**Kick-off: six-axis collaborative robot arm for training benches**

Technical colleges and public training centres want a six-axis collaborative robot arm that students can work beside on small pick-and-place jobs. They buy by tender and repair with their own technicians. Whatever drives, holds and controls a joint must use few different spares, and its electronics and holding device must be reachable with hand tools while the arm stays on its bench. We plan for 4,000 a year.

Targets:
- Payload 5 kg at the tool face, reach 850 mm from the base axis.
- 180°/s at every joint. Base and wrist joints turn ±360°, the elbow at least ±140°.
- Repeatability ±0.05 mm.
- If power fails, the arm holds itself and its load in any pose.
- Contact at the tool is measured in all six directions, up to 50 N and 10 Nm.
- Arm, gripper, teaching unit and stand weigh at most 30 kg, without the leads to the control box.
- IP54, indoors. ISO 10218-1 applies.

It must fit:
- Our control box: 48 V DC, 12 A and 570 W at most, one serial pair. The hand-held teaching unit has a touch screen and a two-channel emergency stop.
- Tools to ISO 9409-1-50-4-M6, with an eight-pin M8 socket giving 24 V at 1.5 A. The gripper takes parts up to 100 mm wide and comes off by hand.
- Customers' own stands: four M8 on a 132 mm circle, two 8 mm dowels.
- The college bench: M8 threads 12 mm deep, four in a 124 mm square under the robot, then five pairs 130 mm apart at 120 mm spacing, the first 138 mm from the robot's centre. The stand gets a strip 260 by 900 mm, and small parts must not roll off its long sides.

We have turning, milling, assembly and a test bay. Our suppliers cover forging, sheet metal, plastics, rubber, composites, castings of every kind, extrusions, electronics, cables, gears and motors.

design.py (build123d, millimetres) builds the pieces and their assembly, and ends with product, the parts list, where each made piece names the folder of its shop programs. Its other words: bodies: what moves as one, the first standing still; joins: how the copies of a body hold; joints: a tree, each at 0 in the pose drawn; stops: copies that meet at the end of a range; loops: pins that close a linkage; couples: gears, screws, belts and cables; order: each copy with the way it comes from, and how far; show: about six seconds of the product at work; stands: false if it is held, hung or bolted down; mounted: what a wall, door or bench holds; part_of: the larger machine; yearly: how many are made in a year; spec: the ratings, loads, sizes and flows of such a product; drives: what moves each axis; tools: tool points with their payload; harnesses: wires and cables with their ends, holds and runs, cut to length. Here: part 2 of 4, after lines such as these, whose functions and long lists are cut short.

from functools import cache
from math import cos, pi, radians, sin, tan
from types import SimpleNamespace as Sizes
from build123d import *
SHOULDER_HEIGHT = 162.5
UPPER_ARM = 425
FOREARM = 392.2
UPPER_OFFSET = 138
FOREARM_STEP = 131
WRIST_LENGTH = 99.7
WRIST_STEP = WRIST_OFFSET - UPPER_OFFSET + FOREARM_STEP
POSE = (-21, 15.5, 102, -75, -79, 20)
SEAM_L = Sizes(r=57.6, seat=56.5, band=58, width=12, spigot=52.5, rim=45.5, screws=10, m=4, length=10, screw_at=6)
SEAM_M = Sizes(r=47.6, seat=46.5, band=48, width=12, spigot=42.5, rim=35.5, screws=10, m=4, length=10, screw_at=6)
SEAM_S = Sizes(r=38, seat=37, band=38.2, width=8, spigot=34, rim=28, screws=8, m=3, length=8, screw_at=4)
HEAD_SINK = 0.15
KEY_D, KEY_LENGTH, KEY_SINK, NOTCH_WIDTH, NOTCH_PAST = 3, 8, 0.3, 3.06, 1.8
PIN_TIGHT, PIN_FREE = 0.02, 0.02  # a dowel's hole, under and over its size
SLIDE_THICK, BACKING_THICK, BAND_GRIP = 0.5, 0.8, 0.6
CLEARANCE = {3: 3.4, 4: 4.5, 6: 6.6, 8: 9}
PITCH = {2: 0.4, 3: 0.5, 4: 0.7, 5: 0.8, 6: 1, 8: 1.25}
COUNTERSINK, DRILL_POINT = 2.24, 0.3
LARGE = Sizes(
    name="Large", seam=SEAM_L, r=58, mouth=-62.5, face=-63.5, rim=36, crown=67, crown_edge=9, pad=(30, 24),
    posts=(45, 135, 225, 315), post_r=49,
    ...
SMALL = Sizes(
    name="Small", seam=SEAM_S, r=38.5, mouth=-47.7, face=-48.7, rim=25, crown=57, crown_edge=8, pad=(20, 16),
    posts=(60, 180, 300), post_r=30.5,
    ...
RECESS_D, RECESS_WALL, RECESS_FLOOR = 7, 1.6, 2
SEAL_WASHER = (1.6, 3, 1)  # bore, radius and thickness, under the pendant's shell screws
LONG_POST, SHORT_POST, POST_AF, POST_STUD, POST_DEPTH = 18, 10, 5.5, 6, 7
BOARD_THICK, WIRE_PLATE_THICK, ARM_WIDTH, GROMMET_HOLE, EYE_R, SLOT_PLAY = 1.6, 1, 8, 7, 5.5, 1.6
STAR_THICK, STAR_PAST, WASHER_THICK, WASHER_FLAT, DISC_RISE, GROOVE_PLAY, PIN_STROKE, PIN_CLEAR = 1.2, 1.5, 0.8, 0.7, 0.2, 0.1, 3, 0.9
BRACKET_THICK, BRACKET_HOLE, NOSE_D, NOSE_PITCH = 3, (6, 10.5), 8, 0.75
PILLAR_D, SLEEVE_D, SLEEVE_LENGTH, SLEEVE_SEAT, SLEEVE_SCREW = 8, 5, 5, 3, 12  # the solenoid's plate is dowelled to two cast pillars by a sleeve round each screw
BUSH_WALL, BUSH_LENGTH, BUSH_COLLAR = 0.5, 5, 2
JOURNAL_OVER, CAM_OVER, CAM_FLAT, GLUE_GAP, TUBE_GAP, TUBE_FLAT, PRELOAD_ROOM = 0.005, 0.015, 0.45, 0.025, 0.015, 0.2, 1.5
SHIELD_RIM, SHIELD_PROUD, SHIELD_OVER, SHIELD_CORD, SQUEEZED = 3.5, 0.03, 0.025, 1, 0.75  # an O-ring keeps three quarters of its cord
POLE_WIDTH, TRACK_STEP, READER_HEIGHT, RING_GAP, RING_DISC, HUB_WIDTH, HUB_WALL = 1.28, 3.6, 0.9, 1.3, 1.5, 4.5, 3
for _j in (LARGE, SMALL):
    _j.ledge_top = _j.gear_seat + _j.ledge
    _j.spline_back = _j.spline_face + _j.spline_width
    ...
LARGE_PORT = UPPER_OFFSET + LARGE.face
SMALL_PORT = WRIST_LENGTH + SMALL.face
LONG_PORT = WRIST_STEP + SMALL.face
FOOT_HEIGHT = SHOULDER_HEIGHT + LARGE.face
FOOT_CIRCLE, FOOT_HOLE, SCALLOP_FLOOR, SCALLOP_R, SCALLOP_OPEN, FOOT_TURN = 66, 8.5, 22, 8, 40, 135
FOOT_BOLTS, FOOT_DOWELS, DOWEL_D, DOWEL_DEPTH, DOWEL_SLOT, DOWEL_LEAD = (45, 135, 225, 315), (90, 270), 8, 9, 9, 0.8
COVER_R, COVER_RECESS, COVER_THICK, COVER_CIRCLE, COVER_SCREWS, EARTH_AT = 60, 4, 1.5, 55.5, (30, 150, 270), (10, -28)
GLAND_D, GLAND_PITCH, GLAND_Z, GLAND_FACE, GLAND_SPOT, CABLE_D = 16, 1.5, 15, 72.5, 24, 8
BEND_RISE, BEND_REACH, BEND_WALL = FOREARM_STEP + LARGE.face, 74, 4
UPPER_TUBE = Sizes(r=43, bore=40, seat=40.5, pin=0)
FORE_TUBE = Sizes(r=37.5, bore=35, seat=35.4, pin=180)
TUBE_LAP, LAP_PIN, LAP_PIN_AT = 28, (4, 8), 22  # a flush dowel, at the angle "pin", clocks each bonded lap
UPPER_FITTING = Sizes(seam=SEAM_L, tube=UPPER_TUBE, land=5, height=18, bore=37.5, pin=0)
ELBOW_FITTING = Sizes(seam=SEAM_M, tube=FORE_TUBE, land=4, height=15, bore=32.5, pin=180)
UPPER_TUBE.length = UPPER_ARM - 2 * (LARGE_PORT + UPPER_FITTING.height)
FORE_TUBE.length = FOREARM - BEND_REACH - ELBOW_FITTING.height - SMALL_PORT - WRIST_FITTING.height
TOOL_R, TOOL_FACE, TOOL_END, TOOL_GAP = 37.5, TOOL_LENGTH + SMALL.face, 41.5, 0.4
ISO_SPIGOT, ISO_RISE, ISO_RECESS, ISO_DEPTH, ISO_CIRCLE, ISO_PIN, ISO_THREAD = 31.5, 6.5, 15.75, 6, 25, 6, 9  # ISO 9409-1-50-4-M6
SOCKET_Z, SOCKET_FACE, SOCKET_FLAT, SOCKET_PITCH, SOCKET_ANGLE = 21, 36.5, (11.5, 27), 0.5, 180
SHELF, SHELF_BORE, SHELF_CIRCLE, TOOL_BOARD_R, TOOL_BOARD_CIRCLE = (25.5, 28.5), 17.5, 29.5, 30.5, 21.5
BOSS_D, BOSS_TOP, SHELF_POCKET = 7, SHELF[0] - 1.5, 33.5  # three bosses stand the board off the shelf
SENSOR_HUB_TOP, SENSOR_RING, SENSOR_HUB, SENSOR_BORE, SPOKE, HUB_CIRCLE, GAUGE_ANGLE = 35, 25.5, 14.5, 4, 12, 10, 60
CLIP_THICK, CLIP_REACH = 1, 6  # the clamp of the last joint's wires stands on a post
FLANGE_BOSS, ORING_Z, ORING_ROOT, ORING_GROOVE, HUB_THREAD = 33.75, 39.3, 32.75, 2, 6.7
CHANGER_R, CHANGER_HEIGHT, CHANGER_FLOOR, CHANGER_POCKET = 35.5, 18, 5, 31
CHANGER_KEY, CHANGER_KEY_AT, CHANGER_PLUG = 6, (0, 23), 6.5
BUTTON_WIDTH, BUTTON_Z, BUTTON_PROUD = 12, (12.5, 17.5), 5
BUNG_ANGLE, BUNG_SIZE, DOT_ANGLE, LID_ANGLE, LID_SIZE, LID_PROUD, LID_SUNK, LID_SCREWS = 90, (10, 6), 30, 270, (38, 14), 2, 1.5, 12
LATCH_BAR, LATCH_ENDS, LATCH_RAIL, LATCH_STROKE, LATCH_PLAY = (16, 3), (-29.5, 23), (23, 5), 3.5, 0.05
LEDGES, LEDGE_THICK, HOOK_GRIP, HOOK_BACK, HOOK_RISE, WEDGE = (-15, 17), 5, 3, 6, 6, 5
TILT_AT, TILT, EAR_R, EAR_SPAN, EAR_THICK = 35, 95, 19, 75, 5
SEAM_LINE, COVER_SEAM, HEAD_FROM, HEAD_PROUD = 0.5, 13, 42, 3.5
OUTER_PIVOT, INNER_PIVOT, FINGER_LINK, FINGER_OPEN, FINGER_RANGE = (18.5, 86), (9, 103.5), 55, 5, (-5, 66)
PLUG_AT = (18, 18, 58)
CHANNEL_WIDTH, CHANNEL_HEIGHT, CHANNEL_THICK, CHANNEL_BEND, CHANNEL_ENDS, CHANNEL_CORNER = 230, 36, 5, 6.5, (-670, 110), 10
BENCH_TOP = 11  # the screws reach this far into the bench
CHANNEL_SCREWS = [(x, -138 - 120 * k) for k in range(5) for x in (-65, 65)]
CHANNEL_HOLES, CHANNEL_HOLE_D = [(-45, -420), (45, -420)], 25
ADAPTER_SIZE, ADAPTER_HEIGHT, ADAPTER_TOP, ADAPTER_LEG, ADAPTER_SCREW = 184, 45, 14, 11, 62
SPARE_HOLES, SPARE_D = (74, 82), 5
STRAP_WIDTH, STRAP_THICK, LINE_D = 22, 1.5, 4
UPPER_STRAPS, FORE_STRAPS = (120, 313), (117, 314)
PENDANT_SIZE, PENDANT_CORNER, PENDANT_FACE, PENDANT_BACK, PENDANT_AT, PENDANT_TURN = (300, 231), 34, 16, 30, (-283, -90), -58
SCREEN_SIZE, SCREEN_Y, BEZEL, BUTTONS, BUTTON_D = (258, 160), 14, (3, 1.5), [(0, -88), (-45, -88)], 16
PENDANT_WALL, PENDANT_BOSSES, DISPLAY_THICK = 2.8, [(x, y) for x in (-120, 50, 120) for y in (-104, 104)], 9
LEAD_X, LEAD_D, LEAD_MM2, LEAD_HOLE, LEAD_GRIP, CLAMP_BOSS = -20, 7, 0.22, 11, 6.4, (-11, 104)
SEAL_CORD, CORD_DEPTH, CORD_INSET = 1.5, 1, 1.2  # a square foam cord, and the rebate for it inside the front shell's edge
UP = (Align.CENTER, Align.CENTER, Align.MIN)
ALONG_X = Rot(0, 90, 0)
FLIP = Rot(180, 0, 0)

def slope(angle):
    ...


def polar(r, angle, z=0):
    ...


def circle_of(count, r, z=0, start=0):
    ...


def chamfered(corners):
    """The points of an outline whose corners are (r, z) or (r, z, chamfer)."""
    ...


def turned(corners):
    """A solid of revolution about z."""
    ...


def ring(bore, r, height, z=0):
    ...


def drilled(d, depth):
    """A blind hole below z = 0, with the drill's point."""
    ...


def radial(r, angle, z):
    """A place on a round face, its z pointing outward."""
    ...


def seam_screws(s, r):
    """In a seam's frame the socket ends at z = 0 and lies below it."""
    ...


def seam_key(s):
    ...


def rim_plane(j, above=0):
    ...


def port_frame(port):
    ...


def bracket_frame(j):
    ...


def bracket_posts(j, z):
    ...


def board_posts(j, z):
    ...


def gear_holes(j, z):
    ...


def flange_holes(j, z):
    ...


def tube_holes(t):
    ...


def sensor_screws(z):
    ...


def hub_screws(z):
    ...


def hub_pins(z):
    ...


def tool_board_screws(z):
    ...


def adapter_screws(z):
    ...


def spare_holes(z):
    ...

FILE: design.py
def make_channel():
    half, t = CHANNEL_WIDTH / 2, CHANNEL_THICK
    with BuildPart() as piece:
        with BuildSketch(Plane.XZ.offset(-CHANNEL_ENDS[1])) as section:
            Polygon((-half, 0), (half, 0), (half, CHANNEL_HEIGHT), (half - t, CHANNEL_HEIGHT), (half - t, t), (t - half, t), (t - half, CHANNEL_HEIGHT), (-half, CHANNEL_HEIGHT), align=None)
            fillet(section.vertices().group_by(Axis.Y)[1], CHANNEL_BEND)
            fillet(section.vertices().group_by(Axis.Y)[0], CHANNEL_BEND + t)
        extrude(amount=CHANNEL_ENDS[1] - CHANNEL_ENDS[0])
        fillet(piece.edges().filter_by(Axis.X).group_by(Axis.Z)[-1], CHANNEL_CORNER)
        with Locations([(x, y, t) for x, y in CHANNEL_SCREWS]):
            CounterSinkHole(CLEARANCE[8] / 2 + 1, COUNTERSINK * 4, counter_sink_angle=90)
        with Locations(CHANNEL_HOLES):
            Hole(CHANNEL_HOLE_D / 2)
        with Locations(adapter_screws(0)):
            Hole(CLEARANCE[8] / 2)
    return piece.part


def adapter_section():
    """(y, z) of the extrusion: a deck on two side legs and two legs that the screws pass"""
    half, under = ADAPTER_SIZE / 2, ADAPTER_HEIGHT - ADAPTER_TOP
    side = [(ADAPTER_SCREW - ADAPTER_LEG, under, 3), (ADAPTER_SCREW - ADAPTER_LEG, 0), (ADAPTER_SCREW + ADAPTER_LEG, 0), (ADAPTER_SCREW + ADAPTER_LEG, under, 1),
            (half - 7, under, 1), (half - 7, 0), (half, 0), (half, ADAPTER_HEIGHT, 1)]
    return chamfered(side + [(-p[0], *p[1:]) for p in reversed(side)])


def make_adapter_plate():
    with BuildPart() as piece:
        with BuildSketch(Plane.YZ):
            Polygon(*adapter_section(), align=None)
        extrude(amount=ADAPTER_SIZE / 2, both=True)
        with Locations(adapter_screws(ADAPTER_HEIGHT)):
            CounterSinkHole(CLEARANCE[8] / 2, COUNTERSINK * 4, counter_sink_angle=90)
        with Locations([polar(FOOT_CIRCLE, FOOT_TURN + angle, ADAPTER_HEIGHT) for angle in FOOT_BOLTS]):
            Hole(4, ADAPTER_TOP + 6)
        with Locations([polar(FOOT_CIRCLE, FOOT_TURN + angle, ADAPTER_HEIGHT) for angle in FOOT_DOWELS]):
            add(drilled(DOWEL_D - 0.03, DOWEL_DEPTH), mode=Mode.SUBTRACT)
        with Locations(spare_holes(ADAPTER_HEIGHT)):
            add(drilled(SPARE_D, DOWEL_DEPTH), mode=Mode.SUBTRACT)
    return piece.part


# ================================================================ teach pendant
def pendant_tub(height, draft, edge, wall=0):
    """A shell's outside, or the room in it; height is negative for the back."""
    inset = wall / cos(radians(draft))
    with BuildPart() as tub:
        with BuildSketch():
            RectangleRounded(*(size - 2 * inset for size in PENDANT_SIZE), PENDANT_CORNER - inset)
        extrude(amount=abs(height) - wall, taper=draft)
        fillet(tub.edges().group_by(Axis.Z)[-1], edge - wall)
        if height < 0:
            mirror(about=Plane.XY, mode=Mode.REPLACE)
    return tub.part


def lead_frame():
    return Pos(LEAD_X, PENDANT_SIZE[1] / 2, 0) * Rot(-90, 0, 0)


def pendant_outside(front):
    if not front:
        return pendant_tub(-PENDANT_BACK, 3, 20)
    with BuildPart() as outside:
        add(pendant_tub(PENDANT_FACE, 3, 8))
        for wider, sunk in ((-0.2, BEZEL[1]), (BEZEL[0], 0)):
            with BuildSketch(Plane((0, SCREEN_Y, PENDANT_FACE - sunk))):
                RectangleRounded(*(size + 2 * wider for size in SCREEN_SIZE), 3 + wider)
        loft(mode=Mode.SUBTRACT)
    return outside.part


def pendant_inside(front):
    ceiling = PENDANT_FACE - PENDANT_WALL
    with BuildPart() as inside:
        if front:
            add(pendant_tub(PENDANT_FACE, 3, 8, PENDANT_WALL))
            with BuildSketch(Plane.XY.offset(ceiling)):
                with Locations((0, SCREEN_Y)):
                    RectangleRounded(*SCREEN_SIZE, 3)
                with Locations(BUTTONS):
                    Circle(BUTTON_D / 2 + 0.2)
            extrude(amount=PENDANT_WALL, taper=2)
            add(pendant_outside(front), mode=Mode.INTERSECT)
            with Locations(*PENDANT_BOSSES, CLAMP_BOSS):
                add(turned([(1.3, 0), (3, 0), (3.2, PENDANT_FACE), (0, PENDANT_FACE), (0, ceiling), (1.15, ceiling)]), mode=Mode.SUBTRACT)
        else:
            add(pendant_tub(-PENDANT_BACK, 3, 20, PENDANT_WALL))
            with Locations(PENDANT_BOSSES):
                add(turned([(0, -2), (1.7, -2), (1.75, 0), (5, 0), (5.6, -PENDANT_BACK), (0, -PENDANT_BACK)]), mode=Mode.SUBTRACT)
        with BuildPart():
            with Locations(lead_frame()):
                Cylinder(LEAD_HOLE / 2, 4 * PENDANT_WALL)
            add(pendant_outside(front), mode=Mode.INTERSECT)
    return inside.part


def screw_wells():
    return [Pos(*at) * turned([(0, -2), (3.2, -2), (3.8, -PENDANT_BACK), (0, -PENDANT_BACK)]) for at in PENDANT_BOSSES]


def edge_loop(outer, inner, low, high):
    """A loop along the shells' edge, by its insets and heights. It is open where the lead's sleeve fills the joint."""
    with BuildPart() as loop:
        with BuildSketch(Plane.XY.offset(low)):
            for inset, mode in ((outer, Mode.ADD), (inner, Mode.SUBTRACT)):
                RectangleRounded(*(size - 2 * inset for size in PENDANT_SIZE), PENDANT_CORNER - inset, mode=mode)
        extrude(amount=high - low)
        with Locations(lead_frame()):
            Cylinder(LEAD_HOLE / 2, 4 * PENDANT_WALL, mode=Mode.SUBTRACT)
    return loop.part


def make_seal_cord():
    """Self-adhesive closed-cell foam, drawn free: the shells squeeze it by a third."""
    outer = CORD_INSET + 0.05
    return edge_loop(outer, outer + SEAL_CORD, CORD_DEPTH - SEAL_CORD, CORD_DEPTH)


def make_pendant_front():
    with BuildPart() as piece:
        add(pendant_outside(True))
        add(pendant_inside(True), mode=Mode.SUBTRACT)
        add(edge_loop(CORD_INSET, PENDANT_WALL + 0.5, -1, CORD_DEPTH), mode=Mode.SUBTRACT)
    return piece.part


def make_pendant_back():
    with BuildPart() as piece:
        add(pendant_outside(False))
        add([pendant_inside(False), *screw_wells()], mode=Mode.SUBTRACT)
    return piece.part


def make_display():
    """Its glass is at z = 0, its socket behind."""
    with BuildPart() as piece:
        with BuildSketch():
            RectangleRounded(*(size + 10 for size in SCREEN_SIZE), 3)
        extrude(amount=-DISPLAY_THICK)
        with Locations((0, 0, -DISPLAY_THICK)):
            Box(90, 60, 16)
    return piece.part


def panel_button(r, height):
    return turned([(0, -20), (BUTTON_D / 2, -20, 0.5), (BUTTON_D / 2, 0), (r, 0), (r, height, 1), (6, height), (6, height - 0.6), (0, height - 0.6)])


def make_stop_knob():
    return turned([(0, 4.4), (6, 4.4), (6, 8), (15, 8, 1), (14, 24, 2.5), (0, 24)])


def make_lead_sleeve():
    bore, hole, inner = LEAD_D / 2, LEAD_HOLE / 2, -PENDANT_WALL - 0.45
    return turned([(bore, inner - 2, 0.5), (hole + 2, inner - 2), (hole + 2, inner), (hole, inner), (hole, 0), (hole + 2, 0), (bore + 1, 22), (bore, 22)])


def p_clip(grip, reach, width):
    """Its screw draws it shut on the cable, which runs along y"""
    with BuildPart() as piece:
        with BuildSketch(Plane.XZ):
            Circle(grip / 2 + CLIP_THICK)
            Rectangle(reach + width / 2, 2 * CLIP_THICK, align=(Align.MIN, Align.MAX))
            Circle(grip / 2, mode=Mode.SUBTRACT)
        extrude(amount=width / 2, both=True)
        with Locations((reach, 0, 0)):
            Hole(CLEARANCE[3] / 2)
    return piece.part


# ================================================================ standard parts
HEADS = {2: (3.8, 1.5), 3: (5.5, 2.5), 4: (7, 3), 6: (10, 5), 8: (13, 6)}


@cache
def screw(standard, m, length):
    """ISO4762, ISO7380, ISO7380-2 (with a collar), ISO10642 or ISO4026: the origin on the bearing face, or on the top of the last two, the shank toward -z."""
    r, (head, key) = m / 2, HEADS[m]
    shank = [(0, -length), (r, -length, 0.1 * m)]
    outline, key = {
        "ISO4762": ([(r, 0), (head / 2, 0), (head / 2, m, 0.1 * m), (0, m)], key),
        "ISO7380": ([(r, 0), (0.95 * m, 0), (0.95 * m, 0.1 * m), (0.75 * m, 0.38 * m), (0.42 * m, 0.55 * m), (0, 0.55 * m)], 0.65 * m),
        "ISO7380-2": ([(r, 0), (1.15 * m, 0), (1.15 * m, 0.23 * m), (0.87 * m, 0.23 * m), (0.42 * m, 0.55 * m), (0, 0.55 * m)], 0.65 * m),
        "ISO10642": ([(r, r - COUNTERSINK * r), (COUNTERSINK * r, 0), (0, 0)], 0.63 * m),
        "ISO4026": ([(r, 0), (0, 0)], r),
    }[standard]
    with BuildPart() as piece:
        add(turned(shank + outline))
        with BuildSketch(Plane.XY.offset(outline[-1][1])):
            RegularPolygon(key / 2, 6, major_radius=False)
        extrude(amount=-0.42 * m, mode=Mode.SUBTRACT)
    return piece.part


def dowel(d, length):
    return turned([(0, 0), (d / 2, 0, 0.3), (d / 2, length, 0.3), (0, length)])


def dowel_sleeve():
    return turned([(1.6, 0), (SLEEVE_D / 2, 0, 0.3), (SLEEVE_D / 2, SLEEVE_LENGTH, 0.3), (1.6, SLEEVE_LENGTH)])


def hexagon(across, height, bore, depth):
    with BuildPart() as piece:
        with BuildSketch():
            RegularPolygon(across / 2, 6, major_radius=False)
        extrude(amount=height)
        with Locations((0, 0, height)):
            Hole(bore / 2, depth)
    return piece.part


def post(length):
    with BuildPart() as piece:
        add(hexagon(POST_AF, length, 3, POST_DEPTH))
        with Locations((0, 0, -POST_STUD)):
            Cylinder(1.5, POST_STUD, align=UP)
    return piece.part


def bearing_ring(bore, r, width, outer):
    step, mid = (r - bore) / 3, width / 2
    land = bore + step + 0.04 * outer
    track = [(land, 0.3 * outer), (land, mid - 1), (land - step / 3, mid - 0.7), (land - step / 3, mid + 0.7), (land, mid + 1), (land, width - 0.3 * outer)]
    if outer:
        return turned(track + [(r - step, width - 0.3), (r - step, width), (r, width, 0.3), (r, 0, 0.3), (r - step, 0), (r - step, 0.3)])
    return turned(track + [(bore, width, 0.3), (bore, 0, 0.3)])


def lip_seal(bore, r, width):
    """Its lip and open side, which face the grease, are toward +z."""
    return turned([(bore + 0.8, 0), (r + 0.1, 0, 0.3), (r + 0.1, width), (r - 0.8, width), (r - 0.8, 0.9), (bore + 1.3, 0.9), (bore + 0.8, width - 0.6), (bore, width - 1)])


def o_ring(r, cord):
    """It lies against a wall of that radius."""
    return Torus(r - cord / 2, cord / 2)


def wave_washer(bore, r, room):
    """Free it is 1 higher than its room, so it presses over the whole tolerance of the stack."""
    strip, reach, press = 0.3, r + 1, 0.1
    crest = room + press - strip
    with BuildPart() as piece:
        with BuildSketch(Plane.XZ):
            low = [(-reach, -press), (-0.8 * bore, -press), (-0.2 * bore, crest), (0.2 * bore, crest), (0.8 * bore, -press), (reach, -press)]
            Polygon(*low, *[(x, z + strip) for x, z in reversed(low)], align=None)
        extrude(amount=reach, both=True)
        add(ring(bore, r, room + 2, -1), mode=Mode.INTERSECT)
    return piece.part


def disc_spring(j):
    """Two stand rim to rim on the level part of their curve, where the stack's tolerance hardly alters their force.
    With the gear's loss (efficiency 0.75) and a friction of 0.12 the star slips at 202 or 40 Nm on the joint. Frictions of 0.10 to 0.15 and springs 5% off
    give 160 to 266 and 32 to 53 Nm: over the peaks of 150 and 28, and under the 284 and 54 that the gears bear."""
    outer, inner, thick, _ = j.disc
    return turned([(inner / 2, DISC_RISE + 0.1), (outer / 2, 0), (outer / 2, thick), (inner / 2, DISC_RISE + 0.1 + thick)])


def circlip(j):
    """DIN 471, with the standard's back and lugs. Drawn 0.1 into the root of its groove, which it grips."""
    root, thick, back = j.clip
    with BuildPart() as piece:
        with BuildSketch():
            Circle(root + j.lug)
            Rectangle(2 * root, 2 * j.lug + 1.4, align=(Align.MIN, Align.CENTER), mode=Mode.INTERSECT)
            with Locations((-back / 4, 0)):
                Circle(root + 0.75 * back)
            with Locations([(root + j.lug / 2 - 0.3, side * (j.lug / 2 + 0.7)) for side in (-1, 1)]):
                Circle(0.2 * j.lug, mode=Mode.SUBTRACT)
            Circle(root - 0.1, mode=Mode.SUBTRACT)
            Rectangle(2 * root, 1.4, align=(Align.MIN, Align.CENTER), mode=Mode.SUBTRACT)
        extrude(amount=thick)
    return piece.part


def snap_ring(groove, thick, width, in_bore=False):
    """A plain ring without lugs, drawn 0.1 into the root of its groove, which it grips."""
    inner = groove + 0.1 - width if in_bore else groove - 0.1
    with BuildPart() as piece:
        add(ring(inner, inner + width, thick))
        with Locations((groove, 0, 0)):
            Box(4 * width, 3 * width if in_bore else width, 4 * thick, mode=Mode.SUBTRACT)
    return piece.part


def mouth_bush(j):
    """Its rounded collar keeps the wires off the edge of the cable tube's mouth."""
    bore, collar = j.tube_bore - BUSH_WALL, j.tube_bore + BUSH_COLLAR
    with BuildPart() as piece:
        add(turned([(bore, -BUSH_COLLAR), (collar, -BUSH_COLLAR, 0.4), (collar, 0), (j.tube_bore, 0), (j.tube_bore, BUSH_LENGTH, 0.3), (bore, BUSH_LENGTH)]))
        fillet(piece.edges().filter_by(GeomType.CIRCLE).group_by(Axis.Z)[0].sort_by(SortBy.RADIUS)[0], BUSH_COLLAR - 0.2)
    return piece.part


def grommet(j):
    """Its bore is smaller than the bundle, which it clamps once it is pushed into the plate; the slit is left out"""
    bore, hole, t = j.grip / 2, GROMMET_HOLE / 2, WIRE_PLATE_THICK
    return turned([(bore, -2, 0.5), (hole - 0.3, -2), (hole + 0.8, 0), (hole, 0), (hole, t), (hole + 1.3, t), (hole + 1.3, t + 2, 0.5), (bore, t + 2, 0.5)])


def make_gland():
    with BuildPart() as piece:
        add(turned([(CABLE_D / 2, -8), (GLAND_D / 2, -8), (GLAND_D / 2, 0), (7.6, 0), (7.6, 5.5), (10.6, 5.5), (10.6, 19), (7.6, 25), (CABLE_D / 2, 25)]))
        add(hexagon(19, 3.5, CABLE_D, 4))
    return piece.part


def make_tool_socket():
    with BuildPart() as piece:
        add(turned([(0, -6), (4, -6), (4, 0), (5.5, 0), (5.5, 2, 0.3), (4, 2), (4, 9, 0.3), (3, 9), (3, 3), (0, 3)]))
        with Locations(circle_of(7, 2, 3) + [(0, 0, 3)]):
            Cylinder(0.3, 4, align=UP)
    return piece.part


def make_plug():
    """An angled M8 plug: it goes on along z, and its lead leaves along x."""
    with BuildPart() as piece:
        add(turned([(4, 0), (5.5, 0, 0.4), (5.5, 8), (5, 8), (5, 19, 2), (0, 19), (0, 7.2), (4, 7.2)]))
        add(Pos(0, 0, 13) * ALONG_X * turned([(0, 0), (4.6, 0), (4.6, 18), (3.2, 26), (0, 26)]))
    return piece.part


def make_gauge_foil():
    """Two full bridges on each spoke, so no channel needs a reference and warmth cancels in each. Root against tip on its middle line reads bending along the axis (Fz, Mx, My);
    edge against edge at its tip reads bending across it (Fx, Fy, Mz)"""
    with BuildPart() as piece:
        with BuildSketch():
            Circle(SENSOR_HUB + 2.5)
            with PolarLocations(SENSOR_HUB + 4.2, 3):
                Rectangle(10, SPOKE - 0.5)
            Circle(SENSOR_HUB - 0.5, mode=Mode.SUBTRACT)
        extrude(amount=-0.3)
    return piece.part


# ================================================================ bought units of a joint
def roller_track(j):
    """The height and half width of the crossed rollers' track."""
    return (j.gear_front + j.gear_seat - j.brim) / 2, 0.6 * j.m


def gear_outer_ring(j):
    (mid, half), top, r = roller_track(j), j.gear_seat - j.brim, j.race + 0.04
    with BuildPart() as piece:
        add(turned([(r, j.gear_front), (j.gear_r, j.gear_front, 0.2), (j.gear_r, top), (r, top), (r, mid + half), (r + half, mid), (r, mid - half)]))
        with Locations(gear_holes(j, 0)):
            Hole(CLEARANCE[j.m] / 2, -j.face)
    return piece.part


def gear_inner_ring(j):
    (mid, half), top, r = roller_track(j), j.gear_seat - j.brim - 1, j.race
    with BuildPart() as piece:
        add(turned([(j.pitch_r + 0.8, j.spline_back), (r, j.spline_back), (r, mid - half), (r + half, mid), (r, mid + half), (r, top), (j.pitch_r + 0.8, top)]))
        with Locations(flange_holes(j, j.spline_back)):
            Hole(j.m / 2, 2.5 * j.m)
    return piece.part


def rigid_spline(j):
    recess = j.pilot_top + SQUEEZED * j.cord
    with BuildPart() as piece:
        add(turned([(j.pilot, j.spline_face, 0.3), (j.spline_r, j.spline_face, 0.3), (j.spline_r, j.spline_back), (j.pitch_r + 0.1, j.spline_back),
                    (j.pitch_r + 0.1, recess), (j.pilot, recess)]))
        with Locations(flange_holes(j, j.spline_back)):
            Hole(CLEARANCE[j.m] / 2)
    return piece.part


def flexspline(j):
    end, under, bore = j.spline_face + 1.7, j.gear_seat - j.brim, j.pitch_r - 0.7
    with BuildPart() as piece:
        add(turned([(bore, end), (j.pitch_r, end), (j.pitch_r, j.spline_back), (bore + 0.4, j.spline_back + 1), (bore + 0.4, under), (j.gear_r, under),
                    (j.gear_r, j.gear_seat, 0.5), (j.brim_bore, j.gear_seat), (j.brim_bore, under + 0.4), (bore, under + 0.4)]))
        with Locations(gear_holes(j, j.gear_seat)):
            Hole(CLEARANCE[j.m] / 2)
    return piece.part


def wave_generator(j):
    """The oval cam in its thin bearing, with a D bore."""
    end, web, r, dish = j.spline_face + 1.7, j.hub_top + 0.5, j.pitch_r - 0.75, j.nose_seal + 3
    with BuildPart() as piece:
        add(turned([(j.cam_seat, web), (dish, web), (dish, end), (r + 1, end), (r + 1, j.spline_back), (j.cam_seat + 3, j.spline_back), (j.cam_seat + 3, j.cam_back), (j.cam_seat, j.cam_back, 0.2)]))
        with BuildSketch():
            Ellipse(r, r - 0.4)
        extrude(amount=j.face, mode=Mode.INTERSECT)
        with Locations((j.cam_seat - CAM_FLAT + 0.02, 0, web)):
            Box(1, j.cam_seat, j.spline_back - web - 0.2, align=(Align.MIN, Align.CENTER, Align.MIN))
    return piece.part


def stator(j):
    (z0, z1), bore, yoke = j.stack, j.rotor_r + 0.5, j.stator_r - 2.5
    width = 2 * (bore + 1) * slope(180 / j.slots) - 0.8
    with BuildPart() as piece:
        add(turned([(bore, z0), (j.stator_r, z0), (j.stator_r, z1, 0.5), (bore, z1)]))
        with Locations((0, 0, (z0 + z1) / 2)):
            with PolarLocations((bore + 1 + yoke) / 2, j.slots, j.lead_angle):
                Box(yoke - bore - 1, width, z1 - z0 + 2 * j.coil)
            with PolarLocations((bore + yoke) / 2 - 0.5, j.slots, j.lead_angle + 180 / j.slots):
                Box(yoke - bore, 0.6, z1 - z0, mode=Mode.SUBTRACT)
    return piece.part


def rotor(j):
    z0, z1 = j.stack
    with BuildPart() as piece:
        add(turned([(j.rotor_seat + GLUE_GAP, z0, 0.4), (j.rotor_r, z0), (j.rotor_r, z1), (j.rotor_seat + GLUE_GAP, z1)]))
        with PolarLocations(j.rotor_r, j.poles):
            Box(4, 1, 2 * j.r, mode=Mode.SUBTRACT)
    return piece.part


def ring_screw(r):
    return radial(r + HUB_WALL, 0, (RING_DISC + HUB_WIDTH) / 2)


def encoder_ring(j, bore):
    """The magnet's face is at z = 0, the steel hub above it. Its gap is set with a gauge, and a set screw on a flat holds it.
    The field of such fine poles falls to a tenth in 1.9 mm: the reader on the board's other face gets under 4% of what its own ring gives it."""
    with BuildPart() as piece:
        add(turned([(bore + 0.01, 0, 0.2), (j.ring_r, 0), (j.ring_r, RING_DISC), (bore + HUB_WALL, RING_DISC), (bore + HUB_WALL, HUB_WIDTH), (bore + 0.01, HUB_WIDTH, 0.2)]))
        with Locations(ring_screw(bore)):
            Hole(1, HUB_WALL + 1)
    return piece.part


def solenoid(j):
    (r, height), pin, t = j.solenoid, j.pin_d / 2 + 0.03, BRACKET_THICK
    return turned([(pin, 0), (NOSE_D / 2, 0), (NOSE_D / 2, t), (r, t), (r, t + height, 0.5), (0, t + height), (0, 17), (pin + 1.5, 17), (pin + 1.5, 8 - PIN_STROKE), (pin, 8 - PIN_STROKE)])


def brake_pin(j):
    r, tip = j.pin_d / 2, j.star + STAR_THICK + PIN_CLEAR - j.bracket
    return turned([(0, tip), (r, tip, 0.3), (r, 8), (r + 1.5, 8), (r + 1.5, 17), (0, 17)])


# ================================================================ bought changer and gripper
def changer_inlay(angle, size, proud):
    """What is let into the changer's side."""
    with BuildPart() as inlay:
        with BuildSketch(Plane(radial(0, angle, CHANGER_HEIGHT / 2))):
            RectangleRounded(size[1], size[0], 2.9)
        extrude(amount=2 * CHANGER_R)
        add(ring(CHANGER_R - LID_SUNK, CHANGER_R + proud, CHANGER_HEIGHT), mode=Mode.INTERSECT)
    return inlay.part


def make_changer_lid():
    """The cover of the contact block's wires, with the unit's own two flush screws."""
    with BuildPart() as piece:
        add(changer_inlay(LID_ANGLE, LID_SIZE, LID_PROUD))
        add(Rot(0, 0, LID_ANGLE) * head_marks(CHANGER_R + LID_PROUD - 0.7, [(side * LID_SCREWS / 2, CHANGER_HEIGHT / 2) for side in (-1, 1)]), mode=Mode.SUBTRACT)
    return piece.part


def make_changer_bung():
    return changer_inlay(BUNG_ANGLE, BUNG_SIZE, 1)


def make_changer():
    (width, thick), start, stop = LATCH_BAR, LEDGES[0] - 7, LATCH_ENDS[1] + LATCH_STROKE
    back_from = (Align.MAX, Align.CENTER, Align.MIN)
    with BuildPart() as piece:
        add(turned([(0, -3), (ISO_RECESS - 0.02, -3, 0.5), (ISO_RECESS - 0.02, 0), (CHANGER_R, 0, 1), (CHANGER_R, CHANGER_HEIGHT, 0.5),
                    (CHANGER_POCKET, CHANGER_HEIGHT, 0.5), (CHANGER_POCKET, CHANGER_FLOOR), (0, CHANGER_FLOOR)]))
        with Locations((CHANGER_POCKET + 1, 0, CHANGER_FLOOR)):
            Box(CHANGER_POCKET + 1 - start, *LATCH_RAIL, align=back_from)
        with Locations((stop, 0, CHANGER_FLOOR)):
            Box(stop - start, width + 2 * LATCH_PLAY, thick + LATCH_PLAY, align=back_from, mode=Mode.SUBTRACT)
            Box(stop - start, BUTTON_WIDTH + 0.4, LATCH_RAIL[1], align=back_from, mode=Mode.SUBTRACT)
        with Locations((0, 0, BUTTON_Z[0] - 0.3)):
            Box(2 * CHANGER_R, BUTTON_WIDTH + 0.6, CHANGER_HEIGHT, align=back_from, mode=Mode.SUBTRACT)
        with Locations(circle_of(4, ISO_CIRCLE, 0, 45)):
            Hole(CLEARANCE[6] / 2, CHANGER_FLOOR + 1)
        with Locations((ISO_CIRCLE, 0, -4)):
            Cylinder(ISO_PIN / 2 - 0.02, 4, align=UP)
        with Locations(CHANGER_KEY_AT):
            add(turned([(0, CHANGER_FLOOR), (CHANGER_KEY / 2, CHANGER_FLOOR), (CHANGER_KEY / 2, CHANGER_HEIGHT - 1, 0.8), (0, CHANGER_HEIGHT - 1)]))
        with Locations(radial(CHANGER_R, DOT_ANGLE, CHANGER_HEIGHT - 3.5)):
            Hole(1.5, 2)
        add([changer_inlay(LID_ANGLE, LID_SIZE, LID_PROUD), make_changer_bung()], mode=Mode.SUBTRACT)
    return piece.part


def make_changer_latch():
    """The tool's ledges push the hooks aside by their ramps. The unit's own spring then drives the self-locking wedges over the ledges,
    which draws the tool onto the changer's rim with some 100 N; the button frees it."""
    (width, thick), (start, end), ledge = LATCH_BAR, LATCH_ENDS, CHANGER_HEIGHT - CHANGER_PLUG + LEDGE_THICK
    floor, nose, corner = CHANGER_FLOOR + LATCH_PLAY, ledge + HOOK_GRIP * slope(WEDGE), (Align.MIN, Align.CENTER, Align.MIN)
    with BuildPart() as piece:
        with Locations((-CHANGER_R - BUTTON_PROUD, 0, BUTTON_Z[0])):
            Box(CHANGER_R + BUTTON_PROUD + start, BUTTON_WIDTH, BUTTON_Z[1] - BUTTON_Z[0], align=corner)
        fillet(piece.edges().group_by(Axis.X)[0], 1.5)
        with BuildSketch(Plane.XZ):
            with Locations((start, floor)):
                Rectangle(end - start, thick, align=Align.MIN)
                Rectangle(thick, BUTTON_Z[1] - floor, align=Align.MIN)
            for x in LEDGES:
                Polygon((x + 1, floor), (x + HOOK_BACK, floor), (x + HOOK_BACK, ledge + HOOK_RISE), (x + 0.3, ledge + HOOK_RISE), (x - HOOK_GRIP, nose + 0.5),
                        (x - HOOK_GRIP, nose), (x + 1, ledge - slope(WEDGE)), align=None)
        extrude(amount=BUTTON_WIDTH / 2, both=True)
        with Locations((start + thick, 0, floor)):
            Box(end - start - thick, width, thick, align=corner)
    return piece.part


def make_gripper_bracket():
    """Its foot is the changer's tool side. The wrist's peak of 28 Nm pries one ledge with 550 N: 25 MPa at its root."""
    plug, ledge = CHANGER_POCKET - 0.03, LEDGE_THICK - CHANGER_PLUG
    window, under, roof = HOOK_BACK + LATCH_STROKE + 0.5, HOOK_GRIP + 1, ledge + HOOK_RISE + 0.5
    with BuildPart() as piece:
        add(turned([(0, -CHANGER_PLUG), (plug, -CHANGER_PLUG, 0.8), (plug, 0), (CHANGER_R - 0.5, 0),
                    (CHANGER_R - 0.5, 2), (EAR_SPAN / 2, 3), (EAR_SPAN / 2, 11), (0, 11)]))
        fillet(piece.edges().filter_by(GeomType.CIRCLE).sort_by(Axis.Z)[-1], 4)
        with Locations((*CHANGER_KEY_AT, -CHANGER_PLUG)):
            Hole((CHANGER_KEY + PIN_FREE) / 2, CHANGER_PLUG)
        with BuildSketch(Plane.XZ):
            for x in LEDGES:
                Polygon((x, -CHANGER_PLUG), (x + window, -CHANGER_PLUG), (x + window, roof), (x - under, roof), (x - under, ledge + under * slope(WEDGE)), (x, ledge), align=None)
            with Locations((LATCH_ENDS[0] + LATCH_BAR[1] + LATCH_STROKE + 0.5, 0)):
                Rectangle(10, CHANGER_PLUG, align=Align.MAX)
        extrude(amount=BUTTON_WIDTH / 2 + 0.3, both=True, mode=Mode.SUBTRACT)
        with BuildPart() as ears:
            with BuildSketch(Plane.XZ.offset(EAR_SPAN / 2 - 0.5)) as ear:
                Polygon((-12, 4), (12, 4), (EAR_R, 20), (EAR_R, TILT_AT), (-EAR_R, TILT_AT), (-EAR_R, 20), align=None)
                fillet(ear.vertices().group_by(Axis.Y)[1], 20)
                with Locations((0, TILT_AT)):
                    Circle(EAR_R)
            extrude(amount=-EAR_THICK)
            fillet(ears.edges().group_by(Axis.Y)[0], 1.5)
            with Locations(Pos(0, 0, TILT_AT) * Rot(90, 0, 0)):
                Hole(5, EAR_SPAN)
            mirror(about=Plane.XZ)
    return piece.part

def make_gripper_body():
    """Two halves between two covers, which show as seams and step up over the head."""
    side = [(27, -20), (27, 48), (37, 62), (33, 92), (16, 112)]
    with BuildPart() as piece:
        with BuildSketch(Plane.YZ) as plan:
            Polygon(*side, *[(-y, z) for y, z in reversed(side)], align=None)
            fillet(plan.vertices(), 6)
        extrude(amount=PLUG_AT[0], both=True)
        chamfer(piece.edges().group_by(Axis.X)[0] + piece.edges().group_by(Axis.X)[-1], 2)
        with BuildPart():
            with BuildSketch(Plane.YZ.offset(PLUG_AT[0])):
                add(offset(plan.sketch_local, -2.5, mode=Mode.PRIVATE))
                with Locations((0, HEAD_FROM)):
                    Rectangle(100, 100, align=(Align.CENTER, Align.MIN), mode=Mode.INTERSECT)
            extrude(amount=HEAD_PROUD, taper=20)
            mirror(about=Plane.YZ)
            with Locations(Pos(*PLUG_AT) * ALONG_X):
                Cylinder(6.5, HEAD_PROUD, align=UP, mode=Mode.SUBTRACT)
        with BuildSketch(Plane.YZ.offset(COVER_SEAM), Plane.YZ.offset(-COVER_SEAM)):
            Rectangle(100, 250)
            add(offset(plan.sketch_local, -SEAM_LINE, mode=Mode.PRIVATE), mode=Mode.SUBTRACT)
        extrude(amount=SEAM_LINE / 2, both=True, mode=Mode.SUBTRACT)
        with Locations((0, 0, side[0][1])):
            Box(2 * COVER_SEAM, SEAM_LINE, 2 * SEAM_LINE, mode=Mode.SUBTRACT)
        with Locations(Plane.XZ):
            Cylinder(12, EAR_SPAN - 2 * EAR_THICK - 1)
            Cylinder(5, EAR_SPAN)
        with Locations((0, 0, 67)):
            Box(14.2, 90, 60, align=UP, mode=Mode.SUBTRACT)
        pivots = [(hand * y, z) for y, z in (OUTER_PIVOT, INNER_PIVOT) for hand in (-1, 1)]
        with Locations([Pos(0, *at) * ALONG_X for at in pivots]):
            Cylinder(2, 16)
        add(head_marks(PLUG_AT[0] + HEAD_PROUD, pivots), mode=Mode.SUBTRACT)
        with Locations(Pos(*PLUG_AT) * ALONG_X):
            Cylinder(4, 7, align=UP)
    return piece.part


def head_marks(x, points):
    """The rims and sockets of a bought unit's own flush screws, at (y, z) on both its faces."""
    with BuildPart() as marks:
        with BuildSketch(Plane.YZ.offset(x), Plane.YZ.offset(-x)):
            with Locations(points):
                Circle(2.8)
                Circle(2.4, mode=Mode.SUBTRACT)
                RegularPolygon(1, 6, major_radius=False)
        extrude(amount=1, both=True)
    return marks.part


def finger_link(thick, sector=False):
    """Its pivots lie along x, at z = 0 and at its length. The outer links carry the sectors that gear them together."""
    with BuildPart() as piece:
        with BuildSketch(Plane.YZ):
            with Locations((0, FINGER_LINK / 2)):
                SlotCenterToCenter(FINGER_LINK, 7.4, rotation=90)
        extrude(amount=thick / 2)
        if sector:
            with BuildSketch(Plane.YZ.offset(4.2)):
                Circle(OUTER_PIVOT[0] - 0.4)
                Polygon((2, 0), (-6, 24), (-30, 24), (-30, -6), align=None, mode=Mode.INTERSECT)
            extrude(amount=thick / 2 - 4.2)
        else:
            with Locations(Pos(0, 0, FINGER_LINK) * ALONG_X):
                Cylinder(3.2, 7, align=UP)
        mirror(about=Plane.YZ)
        with Locations(ALONG_X, Pos(0, 0, FINGER_LINK) * ALONG_X):
            Hole(2.03, 10)
    return piece.part


def make_fingertip():
    """The origin is the outer link's pivot."""
    y, z = INNER_PIVOT[0] - OUTER_PIVOT[0], INNER_PIVOT[1] - OUTER_PIVOT[1]
    with BuildPart() as piece:
        with BuildSketch(Plane.YZ) as plan:
            Polygon((5, -5), (5, 6), (y + 6, z + 10), (y + 4, z + 36), (y - 4.1, z + 36), (y - 4.1, z - 4), (-4, -5), align=None)
            fillet(plan.vertices(), 2)
        extrude(amount=10, both=True)
        with Locations((0, 0, -10)):
            Box(14.2, 60, z + 15, align=UP, mode=Mode.SUBTRACT)
        with Locations(ALONG_X, Pos(0, y, z) * ALONG_X):
            Cylinder(2, 16)
        add(head_marks(10, [(0, 0), (y, z), (y, z + 30)]), mode=Mode.SUBTRACT)
    return piece.part


def strap(t):
    """Wrapped round the tube and the outside line, which runs along z on the +x side."""
    with BuildPart() as piece:
        with BuildSketch():
            Circle(t.r + STRAP_THICK)
            with Locations((line_r(t), 0)):
                Circle(LINE_D / 2 + STRAP_THICK)
                Circle(LINE_D / 2, mode=Mode.SUBTRACT)
            Circle(t.r, mode=Mode.SUBTRACT)
        extrude(amount=STRAP_WIDTH / 2, both=True)
    return piece.part


def line_r(t):
    return t.r + 1 + LINE_D / 2


BENCH = Pos(0, 0, BENCH_TOP)
STAND = BENCH * Pos(0, 0, CHANNEL_THICK)
FOOT = STAND * Pos(0, 0, ADAPTER_HEIGHT) * Rot(0, 0, FOOT_TURN)
BASE = STAND * Pos(0, 0, ADAPTER_HEIGHT + SHOULDER_HEIGHT) * Rot(0, 0, 180 + POSE[0])
SHOULDER = BASE * port_frame(UPPER_OFFSET) * Rot(0, 0, 180 - POSE[1])
ELBOW = SHOULDER * Pos(UPPER_ARM, 0, 0) * Rot(0, 0, 180)
BEND = ELBOW * Pos(0, 0, -FOREARM_STEP) * Rot(0, 0, 180 - POSE[2])
WRIST_1 = BEND * Pos(FOREARM, 0, 0) * Rot(0, 180, 0)
WRIST_2 = WRIST_1 * Pos(0, 0, -WRIST_STEP) * Rot(0, 0, POSE[3]) * Rot(0, -90, 0)
WRIST_3 = WRIST_2 * Pos(0, 0, -WRIST_LENGTH) * Rot(0, 0, POSE[4]) * Rot(0, -90, 0)
TOOL = WRIST_3 * Pos(0, 0, SMALL.face) * Rot(0, 0, POSE[5]) * FLIP
CHANGER = TOOL * Pos(0, 0, TOOL_FACE)
GRIPPER = CHANGER * Pos(0, 0, CHANGER_HEIGHT + TILT_AT) * Rot(0, -TILT, 0)
HANDS = [GRIPPER, GRIPPER * Rot(0, 0, 180)]
SPREAD = Rot(-FINGER_OPEN, 0, 0)
OUTER_LINKS = [hand * Pos(0, *OUTER_PIVOT) * SPREAD for hand in HANDS]
INNER_LINKS = [hand * Pos(0, *INNER_PIVOT) * SPREAD for hand in HANDS]
FINGERTIPS = [link * Pos(0, 0, FINGER_LINK) * SPREAD.inverse() for link in OUTER_LINKS]
GLAND = FOOT * radial(GLAND_FACE, 0, GLAND_Z)
COVER = FOOT * Pos(0, 0, COVER_RECESS - COVER_THICK)
EARTH_LUG = COVER * Pos(*EARTH_AT, COVER_THICK + 3.2)
SOCKET = TOOL * radial(SOCKET_FACE, SOCKET_ANGLE, SOCKET_Z)
TOOL_PLUG = SOCKET * Pos(0, 0, 2) * Rot(0, 0, -90)
GRIPPER_PLUG = GRIPPER * Pos(*PLUG_AT) * ALONG_X * Rot(0, 0, 90)
PENDANT = BENCH * Pos(*PENDANT_AT, PENDANT_BACK) * Rot(0, 0, PENDANT_TURN)
STRAPS = [SHOULDER * port_frame(x) * Rot(0, 0, 60) for x in UPPER_STRAPS] + [BEND * port_frame(x) * Rot(0, 0, 180) for x in FORE_STRAPS]

# each seam: sizes, frame, the piece with the socket, and the link that it belongs to
SEAMS = [Sizes(s=s, at=at, socket=socket, link=link) for s, at, socket, link in (
    (SEAM_L, FOOT * Pos(0, 0, FOOT_HEIGHT), "Foot-1", "stand"),
    (SEAM_L, BASE * port_frame(LARGE_PORT), "Large housing-1", "shoulder link"),
    (SEAM_L, SHOULDER * port_frame(LARGE_PORT), "Large housing-2", "upper arm"),
    (SEAM_L, ELBOW * port_frame(LARGE_PORT), "Large housing-3", "upper arm"),
    (SEAM_L, BEND * Pos(0, 0, BEND_RISE), "Elbow bend-1", "forearm"),
    (SEAM_M, BEND * port_frame(BEND_REACH), "Elbow bend-1", "forearm"),
    (SEAM_S, WRIST_1 * port_frame(SMALL_PORT), "Small housing-1", "forearm"),
    (SEAM_S, WRIST_2 * port_frame(LONG_PORT), "Long housing-1", "wrist 1 link"),
    (SEAM_S, WRIST_3 * port_frame(SMALL_PORT), "Small housing-2", "wrist 2 link"),
    (SEAM_S, TOOL * FLIP, "Tool housing-1", "tool link"))]

# each module: sense is +1 where the housing turns on its output, -1 where the output turns; angle is its place in its range
MODULES = [Sizes(name=name, j=j, at=at, housing=housing, link=link, seam=SEAMS[seam], sense=sense, angle=angle) for name, j, at, housing, link, seam, sense, angle in (
    ("base", LARGE, BASE, "Large housing-1", "shoulder link", 0, 1, POSE[0]),
    ("shoulder", LARGE, SHOULDER, "Large housing-2", "upper arm", 1, 1, -POSE[1]),
    ("elbow", LARGE, ELBOW, "Large housing-3", "upper arm", 4, -1, -POSE[2]),
    ("wrist 1", SMALL, WRIST_1, "Small housing-1", "forearm", 7, -1, POSE[3]),
    ("wrist 2", SMALL, WRIST_2, "Long housing-1", "wrist 1 link", 8, -1, POSE[4]),
    ("wrist 3", SMALL, WRIST_3, "Small housing-2", "wrist 2 link", 9, -1, POSE[5]))]


def layout(j):
    """A module's pieces: what carries each (housing, output, tube, rotor or pin) and its places. Names in small letters come in two sizes."""
    # "tube": on the output, but turned toward a gap between the plugs, for the key
    def at(*heights):
        return [Pos(0, 0, z) for z in heights]

    def spots(points, turn=Pos()):
        return [Pos(*p) * turn for p in points]

    motor_ring, output_ring = Pos(0, 0, j.shaft_end) * Rot(0, 180, 0), Pos(0, 0, j.tube[1] - HUB_WIDTH) * Rot(0, 0, j.key_angle)
    return {
        "stator": ("housing", at(0)),
        "rotor": ("rotor", at(0)),
        "shaft": ("rotor", at(0)),
        "bearing inner": ("rotor", at(j.front_bearing, j.rear_bearing)),
        "bearing outer": ("housing", at(j.front_bearing, j.rear_bearing)),
        "preload washer": ("housing", at(j.rear_bearing + j.bearing[1])),
        "shield": ("housing", at(0)),
        "shaft snap ring": ("rotor", at(j.shaft_ring_at)),
        "bore snap ring": ("housing", at(j.gear_seat)),
        "shaft seal": ("housing", [Pos(0, 0, j.seal_at + j.seal[1]) * FLIP]),
        "shield O-ring": ("housing", at(j.gear_seat + SQUEEZED * SHIELD_CORD / 2)),
        "spline O-ring": ("output", at(j.pilot_top + SQUEEZED * j.cord / 2)),
        "flexspline": ("housing", at(0)),
        "roller outer ring": ("housing", at(0)),
        "roller inner ring": ("output", at(0)),
        "rigid spline": ("output", at(0)),
        "wave generator": ("rotor", at(0)),
        "gear screw": ("housing", spots(gear_holes(j, j.gear_front), FLIP)),
        "output flange": ("output", at(0)),
        "flange screw": ("output", spots(flange_holes(j, j.spline_face - j.web), FLIP)),
        "nose seal": ("output", at(j.spline_face - 0.5)),
        "cable tube": ("tube", [Rot(0, 0, j.key_angle)]),
        "mouth bush": ("tube", at(j.tube[0])),
        "tube bearing inner": ("tube", at(j.steady_at)),
        "tube bearing outer": ("rotor", at(j.steady_at)),
        "slide ring": ("output", at(j.mouth - SLIDE_THICK)),
        "backing ring": ("output", at(j.mouth - SLIDE_THICK - BACKING_THICK)),
        "circlip": ("rotor", at(*j.clips)),
        "friction washer": ("rotor", at(j.star - WASHER_THICK, j.star + STAR_THICK)),
        "brake star": ("rotor", [Pos(0, 0, j.star) * Rot(0, 0, j.brake_angle)]),
        "brake spring": ("rotor", [Pos(0, 0, j.springs) * FLIP, Pos(0, 0, j.springs)]),
        "Dowel sleeve": ("housing", spots(bracket_posts(j, j.bracket - SLEEVE_LENGTH / 2))),
        "Solenoid plate": ("housing", [bracket_frame(j)]),
        "Solenoid screw": ("housing", spots(bracket_posts(j, j.bracket + BRACKET_THICK))),
        "solenoid": ("housing", [bracket_frame(j)]),
        "brake pin": ("pin", [bracket_frame(j)]),
        "motor encoder ring": ("rotor", [motor_ring]),
        "Motor ring screw": ("rotor", [motor_ring * ring_screw(j.journal - WASHER_FLAT)]),
        "output encoder ring": ("tube", [output_ring]),
        "Ring screw": ("tube", [output_ring * ring_screw(j.steady[0] - TUBE_FLAT)]),
        "Long post": ("housing", spots(board_posts(j, j.deck))),
        "Short post": ("housing", spots(board_posts(j, j.board + BOARD_THICK) + board_posts(j, j.plate + WIRE_PLATE_THICK))),
        "board": ("housing", at(j.board)),
        "wire plate": ("housing", at(j.plate)),
        "gasket": ("housing", [rim_plane(j).location]),
        "cap": ("housing", at(0)),
        "Cap screw": ("housing", spots(board_posts(j, j.cap_seat + RECESS_FLOOR))),
    }


PLACES, BODIES = {}, {"stand": []}


def place(piece, body, *frames):
    """Enters copies of a piece on a body, and gives their names."""
    first = len(PLACES.setdefault(piece, []))
    PLACES[piece] += frames
    names = [f"{piece}-{first + k + 1}" for k in range(len(frames))]
    BODIES.setdefault(body, []).extend(names)
    return names


def frame_of(copy):
    piece, _, number = copy.rpartition("-")
    return PLACES[piece][int(number) - 1]


def copies(piece, shape):
    return [frame * shape for frame in PLACES[piece]]


for _m in MODULES:
    place(_m.housing.rpartition("-")[0], _m.link, _m.at)
    _m.output, _m.parts = _m.seam.at * Pos(0, 0, -_m.j.face), {}
    _bodies = {"housing": _m.link, "output": _m.seam.link, "tube": _m.seam.link, "rotor": f"{_m.name} rotor", "pin": f"{_m.name} brake pin"}
    for _kind, (_carrier, _spots) in layout(_m.j).items():
        _frame = _m.output if _carrier == "output" else _m.at
        _m.parts[_kind] = place(_kind if _kind[0].isupper() else f"{_m.j.name} {_kind}", _bodies[_carrier], *[_frame * spot for spot in _spots])
    # the thin wires of the wrists begin at the elbow's cable tube
    _m.grommets = {side: place(f"{size.name} grommet", _m.link, _m.at * Pos(x, 0, _m.j.plate))[0]
                   for side, x, size in (("tube", 0, SMALL if _m.name == "elbow" else _m.j), ("port", _m.j.eye_at, _m.j))}

for _seam in SEAMS:
    _s = _seam.s
    _seam.band = place("Large band" if _s is SEAM_L else "Middle band" if _s is SEAM_M else "Small band", _seam.link, _seam.at)
    _seam.key = place("Key pin", _seam.link, _seam.at * seam_key(_s))
    _seam.screws = place(f"Seam screw M{_s.m}", _seam.link, *[_seam.at * spot for spot in seam_screws(_s, _s.seat - HEAD_SINK)])

place("Channel", "stand", BENCH)
place("Adapter plate", "stand", STAND)
BENCH_SCREWS = place("Channel screw", "stand", *[STAND * Pos(x, y, 0) for x, y in CHANNEL_SCREWS])
ADAPTER_SCREWS = place("Adapter screw", "stand", *[STAND * Pos(*p) for p in adapter_screws(ADAPTER_HEIGHT)])
place("Foot", "stand", FOOT)
BOLTS = place("Foot bolt", "stand", *[FOOT * Pos(*polar(FOOT_CIRCLE, angle, SCALLOP_FLOOR)) for angle in FOOT_BOLTS])
DOWELS = place("Foot dowel", "stand", *[FOOT * Pos(*polar(FOOT_CIRCLE, angle, 1 - DOWEL_DEPTH)) for angle in FOOT_DOWELS])
place("Foot cover", "stand", COVER)
FOOT_SCREWS = place("Plate screw", "stand", *[COVER * Pos(*polar(COVER_CIRCLE, angle)) * FLIP for angle in COVER_SCREWS])
place("Earth stud", "stand", COVER * Pos(*EARTH_AT, 0) * FLIP)
place("Earth nut", "stand", COVER * Pos(*EARTH_AT, COVER_THICK), EARTH_LUG * Pos(0, 0, 1))
place("Gland", "stand", GLAND)
place("Upper fitting", "upper arm", SEAMS[2].at, SEAMS[3].at)
place("Upper tube", "upper arm", SEAMS[2].at * Pos(0, 0, UPPER_FITTING.height))
place("Upper strap", "upper arm", *STRAPS[:2])
place("Elbow bend", "forearm", BEND)
place("Elbow fitting", "forearm", SEAMS[5].at)
place("Forearm tube", "forearm", SEAMS[5].at * Pos(0, 0, ELBOW_FITTING.height))
place("Wrist fitting", "forearm", SEAMS[6].at)
place("Forearm strap", "forearm", *STRAPS[2:])
LAP_PINS = place("Lap pin", "upper arm", *[PLACES["Upper tube"][0] * spot * Pos(0, 0, -LAP_PIN[1] - 0.1) for spot in tube_holes(UPPER_TUBE)])
LAP_PINS += place("Lap pin", "forearm", *[PLACES["Forearm tube"][0] * spot * Pos(0, 0, -LAP_PIN[1] - 0.1) for spot in tube_holes(FORE_TUBE)])
for _piece in ("Tool housing", "Force sensor", "Tool flange"):
    place(_piece, "tool link", TOOL)
TOOL_BOARD = TOOL * Pos(0, 0, BOSS_TOP) * FLIP
place("Tool board", "tool link", TOOL_BOARD)
place("Gauge foil", "tool link", TOOL * Pos(0, 0, SHELF[1] + 2))
place("Flange seal", "tool link", TOOL * Pos(0, 0, ORING_Z))
place("Tool socket", "tool link", SOCKET)
SENSOR_SCREWS = place("Sensor screw", "tool link", *[TOOL * Pos(*p) * FLIP for p in sensor_screws(SHELF[0])])
HUB_SCREWS = place("Hub screw", "tool link", *[TOOL * Pos(*p) * FLIP for p in hub_screws(SHELF[1] + 2)])
HUB_DOWELS = place("Key pin", "tool link", *[TOOL * Pos(*p) for p in hub_pins(SENSOR_HUB_TOP - KEY_LENGTH / 2)])
SENSOR_DOWEL = place("Key pin", "tool link", TOOL * Pos(SHELF_CIRCLE, 0, SHELF[0] + KEY_SINK))
CLAMP_POST, *BOARD_SCREWS = [place(piece, "tool link", TOOL * Pos(*p) * FLIP)[0]
                           for piece, p in zip(("Short post", "Plate screw", "Plate screw"), tool_board_screws(BOSS_TOP - BOARD_THICK))]
CLAMP_TOP = frame_of(CLAMP_POST) * Pos(0, 0, SHORT_POST + 2 * CLIP_THICK)
WIRE_CLAMP = place("Wire clamp", "tool link", CLAMP_TOP * Pos(CLIP_REACH, 0, 0) * Rot(0, 0, 180)) + place("Plate screw", "tool link", CLAMP_TOP)
place("Changer", "tool link", CHANGER)
CHANGER_SCREWS = place("Changer screw", "tool link", *[CHANGER * Pos(*p) for p in circle_of(4, ISO_CIRCLE, CHANGER_FLOOR, 45)])
CHANGER_PARTS = place("Changer latch", "changer latch", CHANGER) + place("Changer lid", "tool link", CHANGER) + place("Changer bung", "tool link", CHANGER)
place("Gripper bracket", "tool link", CHANGER * Pos(0, 0, CHANGER_HEIGHT))
place("Gripper body", "tool link", GRIPPER)
place("Tool plug", "tool link", TOOL_PLUG)
place("Gripper plug", "tool link", GRIPPER_PLUG)
for _k, _hand in enumerate(("left", "right")):
    place("Outer finger link", f"{_hand} finger", OUTER_LINKS[_k])
    place("Inner finger link", f"{_hand} guide", INNER_LINKS[_k])
    place("Fingertip", f"{_hand} tip", FINGERTIPS[_k])

place("Pendant front", "stand", PENDANT)
place("Pendant back", "stand", PENDANT)
place("Lead sleeve", "stand", PENDANT * lead_frame())
place("Lead clamp", "stand", PENDANT * Pos(LEAD_X, CLAMP_BOSS[1], 0))
place("Display", "stand", PENDANT * Pos(0, SCREEN_Y, PENDANT_FACE - PENDANT_WALL))
for _piece, _at in (("Stop button", BUTTONS[0]), ("Stop knob", BUTTONS[0]), ("Power button", BUTTONS[1])):
    place(_piece, "stand", PENDANT * Pos(*_at, PENDANT_FACE))
PANEL_NUTS = place("Panel nut", "stand", *[PENDANT * Pos(*at, PENDANT_FACE - PENDANT_WALL) * FLIP for at in BUTTONS])
place("Seal cord", "stand", PENDANT)
SHELL_WASHERS = place("Seal washer", "stand", *[PENDANT * Pos(*at, -2) * FLIP for at in PENDANT_BOSSES])
*SHELL_SCREWS, CLAMP_SCREW = place("Shell screw", "stand", *[PENDANT * Pos(*at, -2 - SEAL_WASHER[2]) * FLIP for at in PENDANT_BOSSES], PENDANT * Pos(*CLAMP_BOSS, -2) * FLIP)


def point(frame, x=0, y=0, z=0):
    return [round(v, 4) for v in (frame * Pos(x, y, z)).position]


def way(frame, x=0, y=0, z=1):
    return [round(v, 6) for v in (frame * Pos(x, y, z)).position - frame.position]


# ================================================================ pieces
GREY, BLUE, BRIGHT = "#7b7d7a paint", "#8fbfdf plastic", "aluminium"
BAR, STEEL = "aluminium 6061-T6", "bearing steel 100Cr6"


def thread(male, d, start, end, pitch=None):
    return {"male": male, "d": d, "pitch": pitch or PITCH[d], "from": list(start), "to": list(end)}


def tapped(d, points, depth):
    """Holes along z, from these points."""
    return [thread(False, d, p, (p[0], p[1], p[2] + depth)) for p in points]


def bought(name, material, grams, finish="steel", **more):
    return {"bought": name, "material": material, "grams": grams, "finish": finish, **more}


def made_pieces():
    sized = {"cap": ("PC-ABS", BLUE), "gasket": ("foam", "#7b7d7a rubber"), "band": ("rubber NBR", "black rubber"), "slide ring": ("PTFE", "light grey plastic"),
             "backing ring": ("foam", "black rubber"), "friction washer": ("phosphor bronze", "bronze"),
             "housing": ("aluminium A380", GREY), "output flange": (BAR, BRIGHT), "shield": (BAR, BRIGHT), "shaft": ("alloy steel 42CrMo4", "steel"),
             "brake star": ("spring steel", "blackened steel"), "wire plate": ("aluminium 5052-H32", BRIGHT), "board": ("FR4", "green")}
    table = {f"{j.name} {kind}": look for j in (LARGE, SMALL) for kind, look in sized.items()}
    table |= {name: (BAR, BRIGHT) for name in ("Foot", "Upper fitting", "Elbow fitting", "Wrist fitting", "Tool housing", "Tool flange")}
    table |= {name: ("aluminium 6063-T6", BRIGHT) for name in ("Upper tube", "Forearm tube")}
    table |= {"Long housing": sized["housing"], "Middle band": sized["band"], "Tool board": sized["board"], "Elbow bend": ("aluminium A356", GREY),
              "Large cable tube": (LARGE.tube_metal, BRIGHT), "Small cable tube": (SMALL.tube_metal, "steel"), "Force sensor": ("aluminium 7075-T6", BRIGHT),
              "Solenoid plate": ("steel DC01", "zinc steel"), "Foot cover": ("steel DC01", "zinc steel"),
              "Pendant front": ("PC-ABS", BLUE), "Pendant back": ("PC-ABS", "#6b6d6c plastic"),
              "Channel": ("aluminium 5052-H32", "#1c1c20 paint"), "Adapter plate": ("aluminium 6063-T6", "#1c1c20 paint")}
    return {name: {"folder": name.lower().replace(" ", "_"), "material": material, "finish": finish} for name, (material, finish) in table.items()}
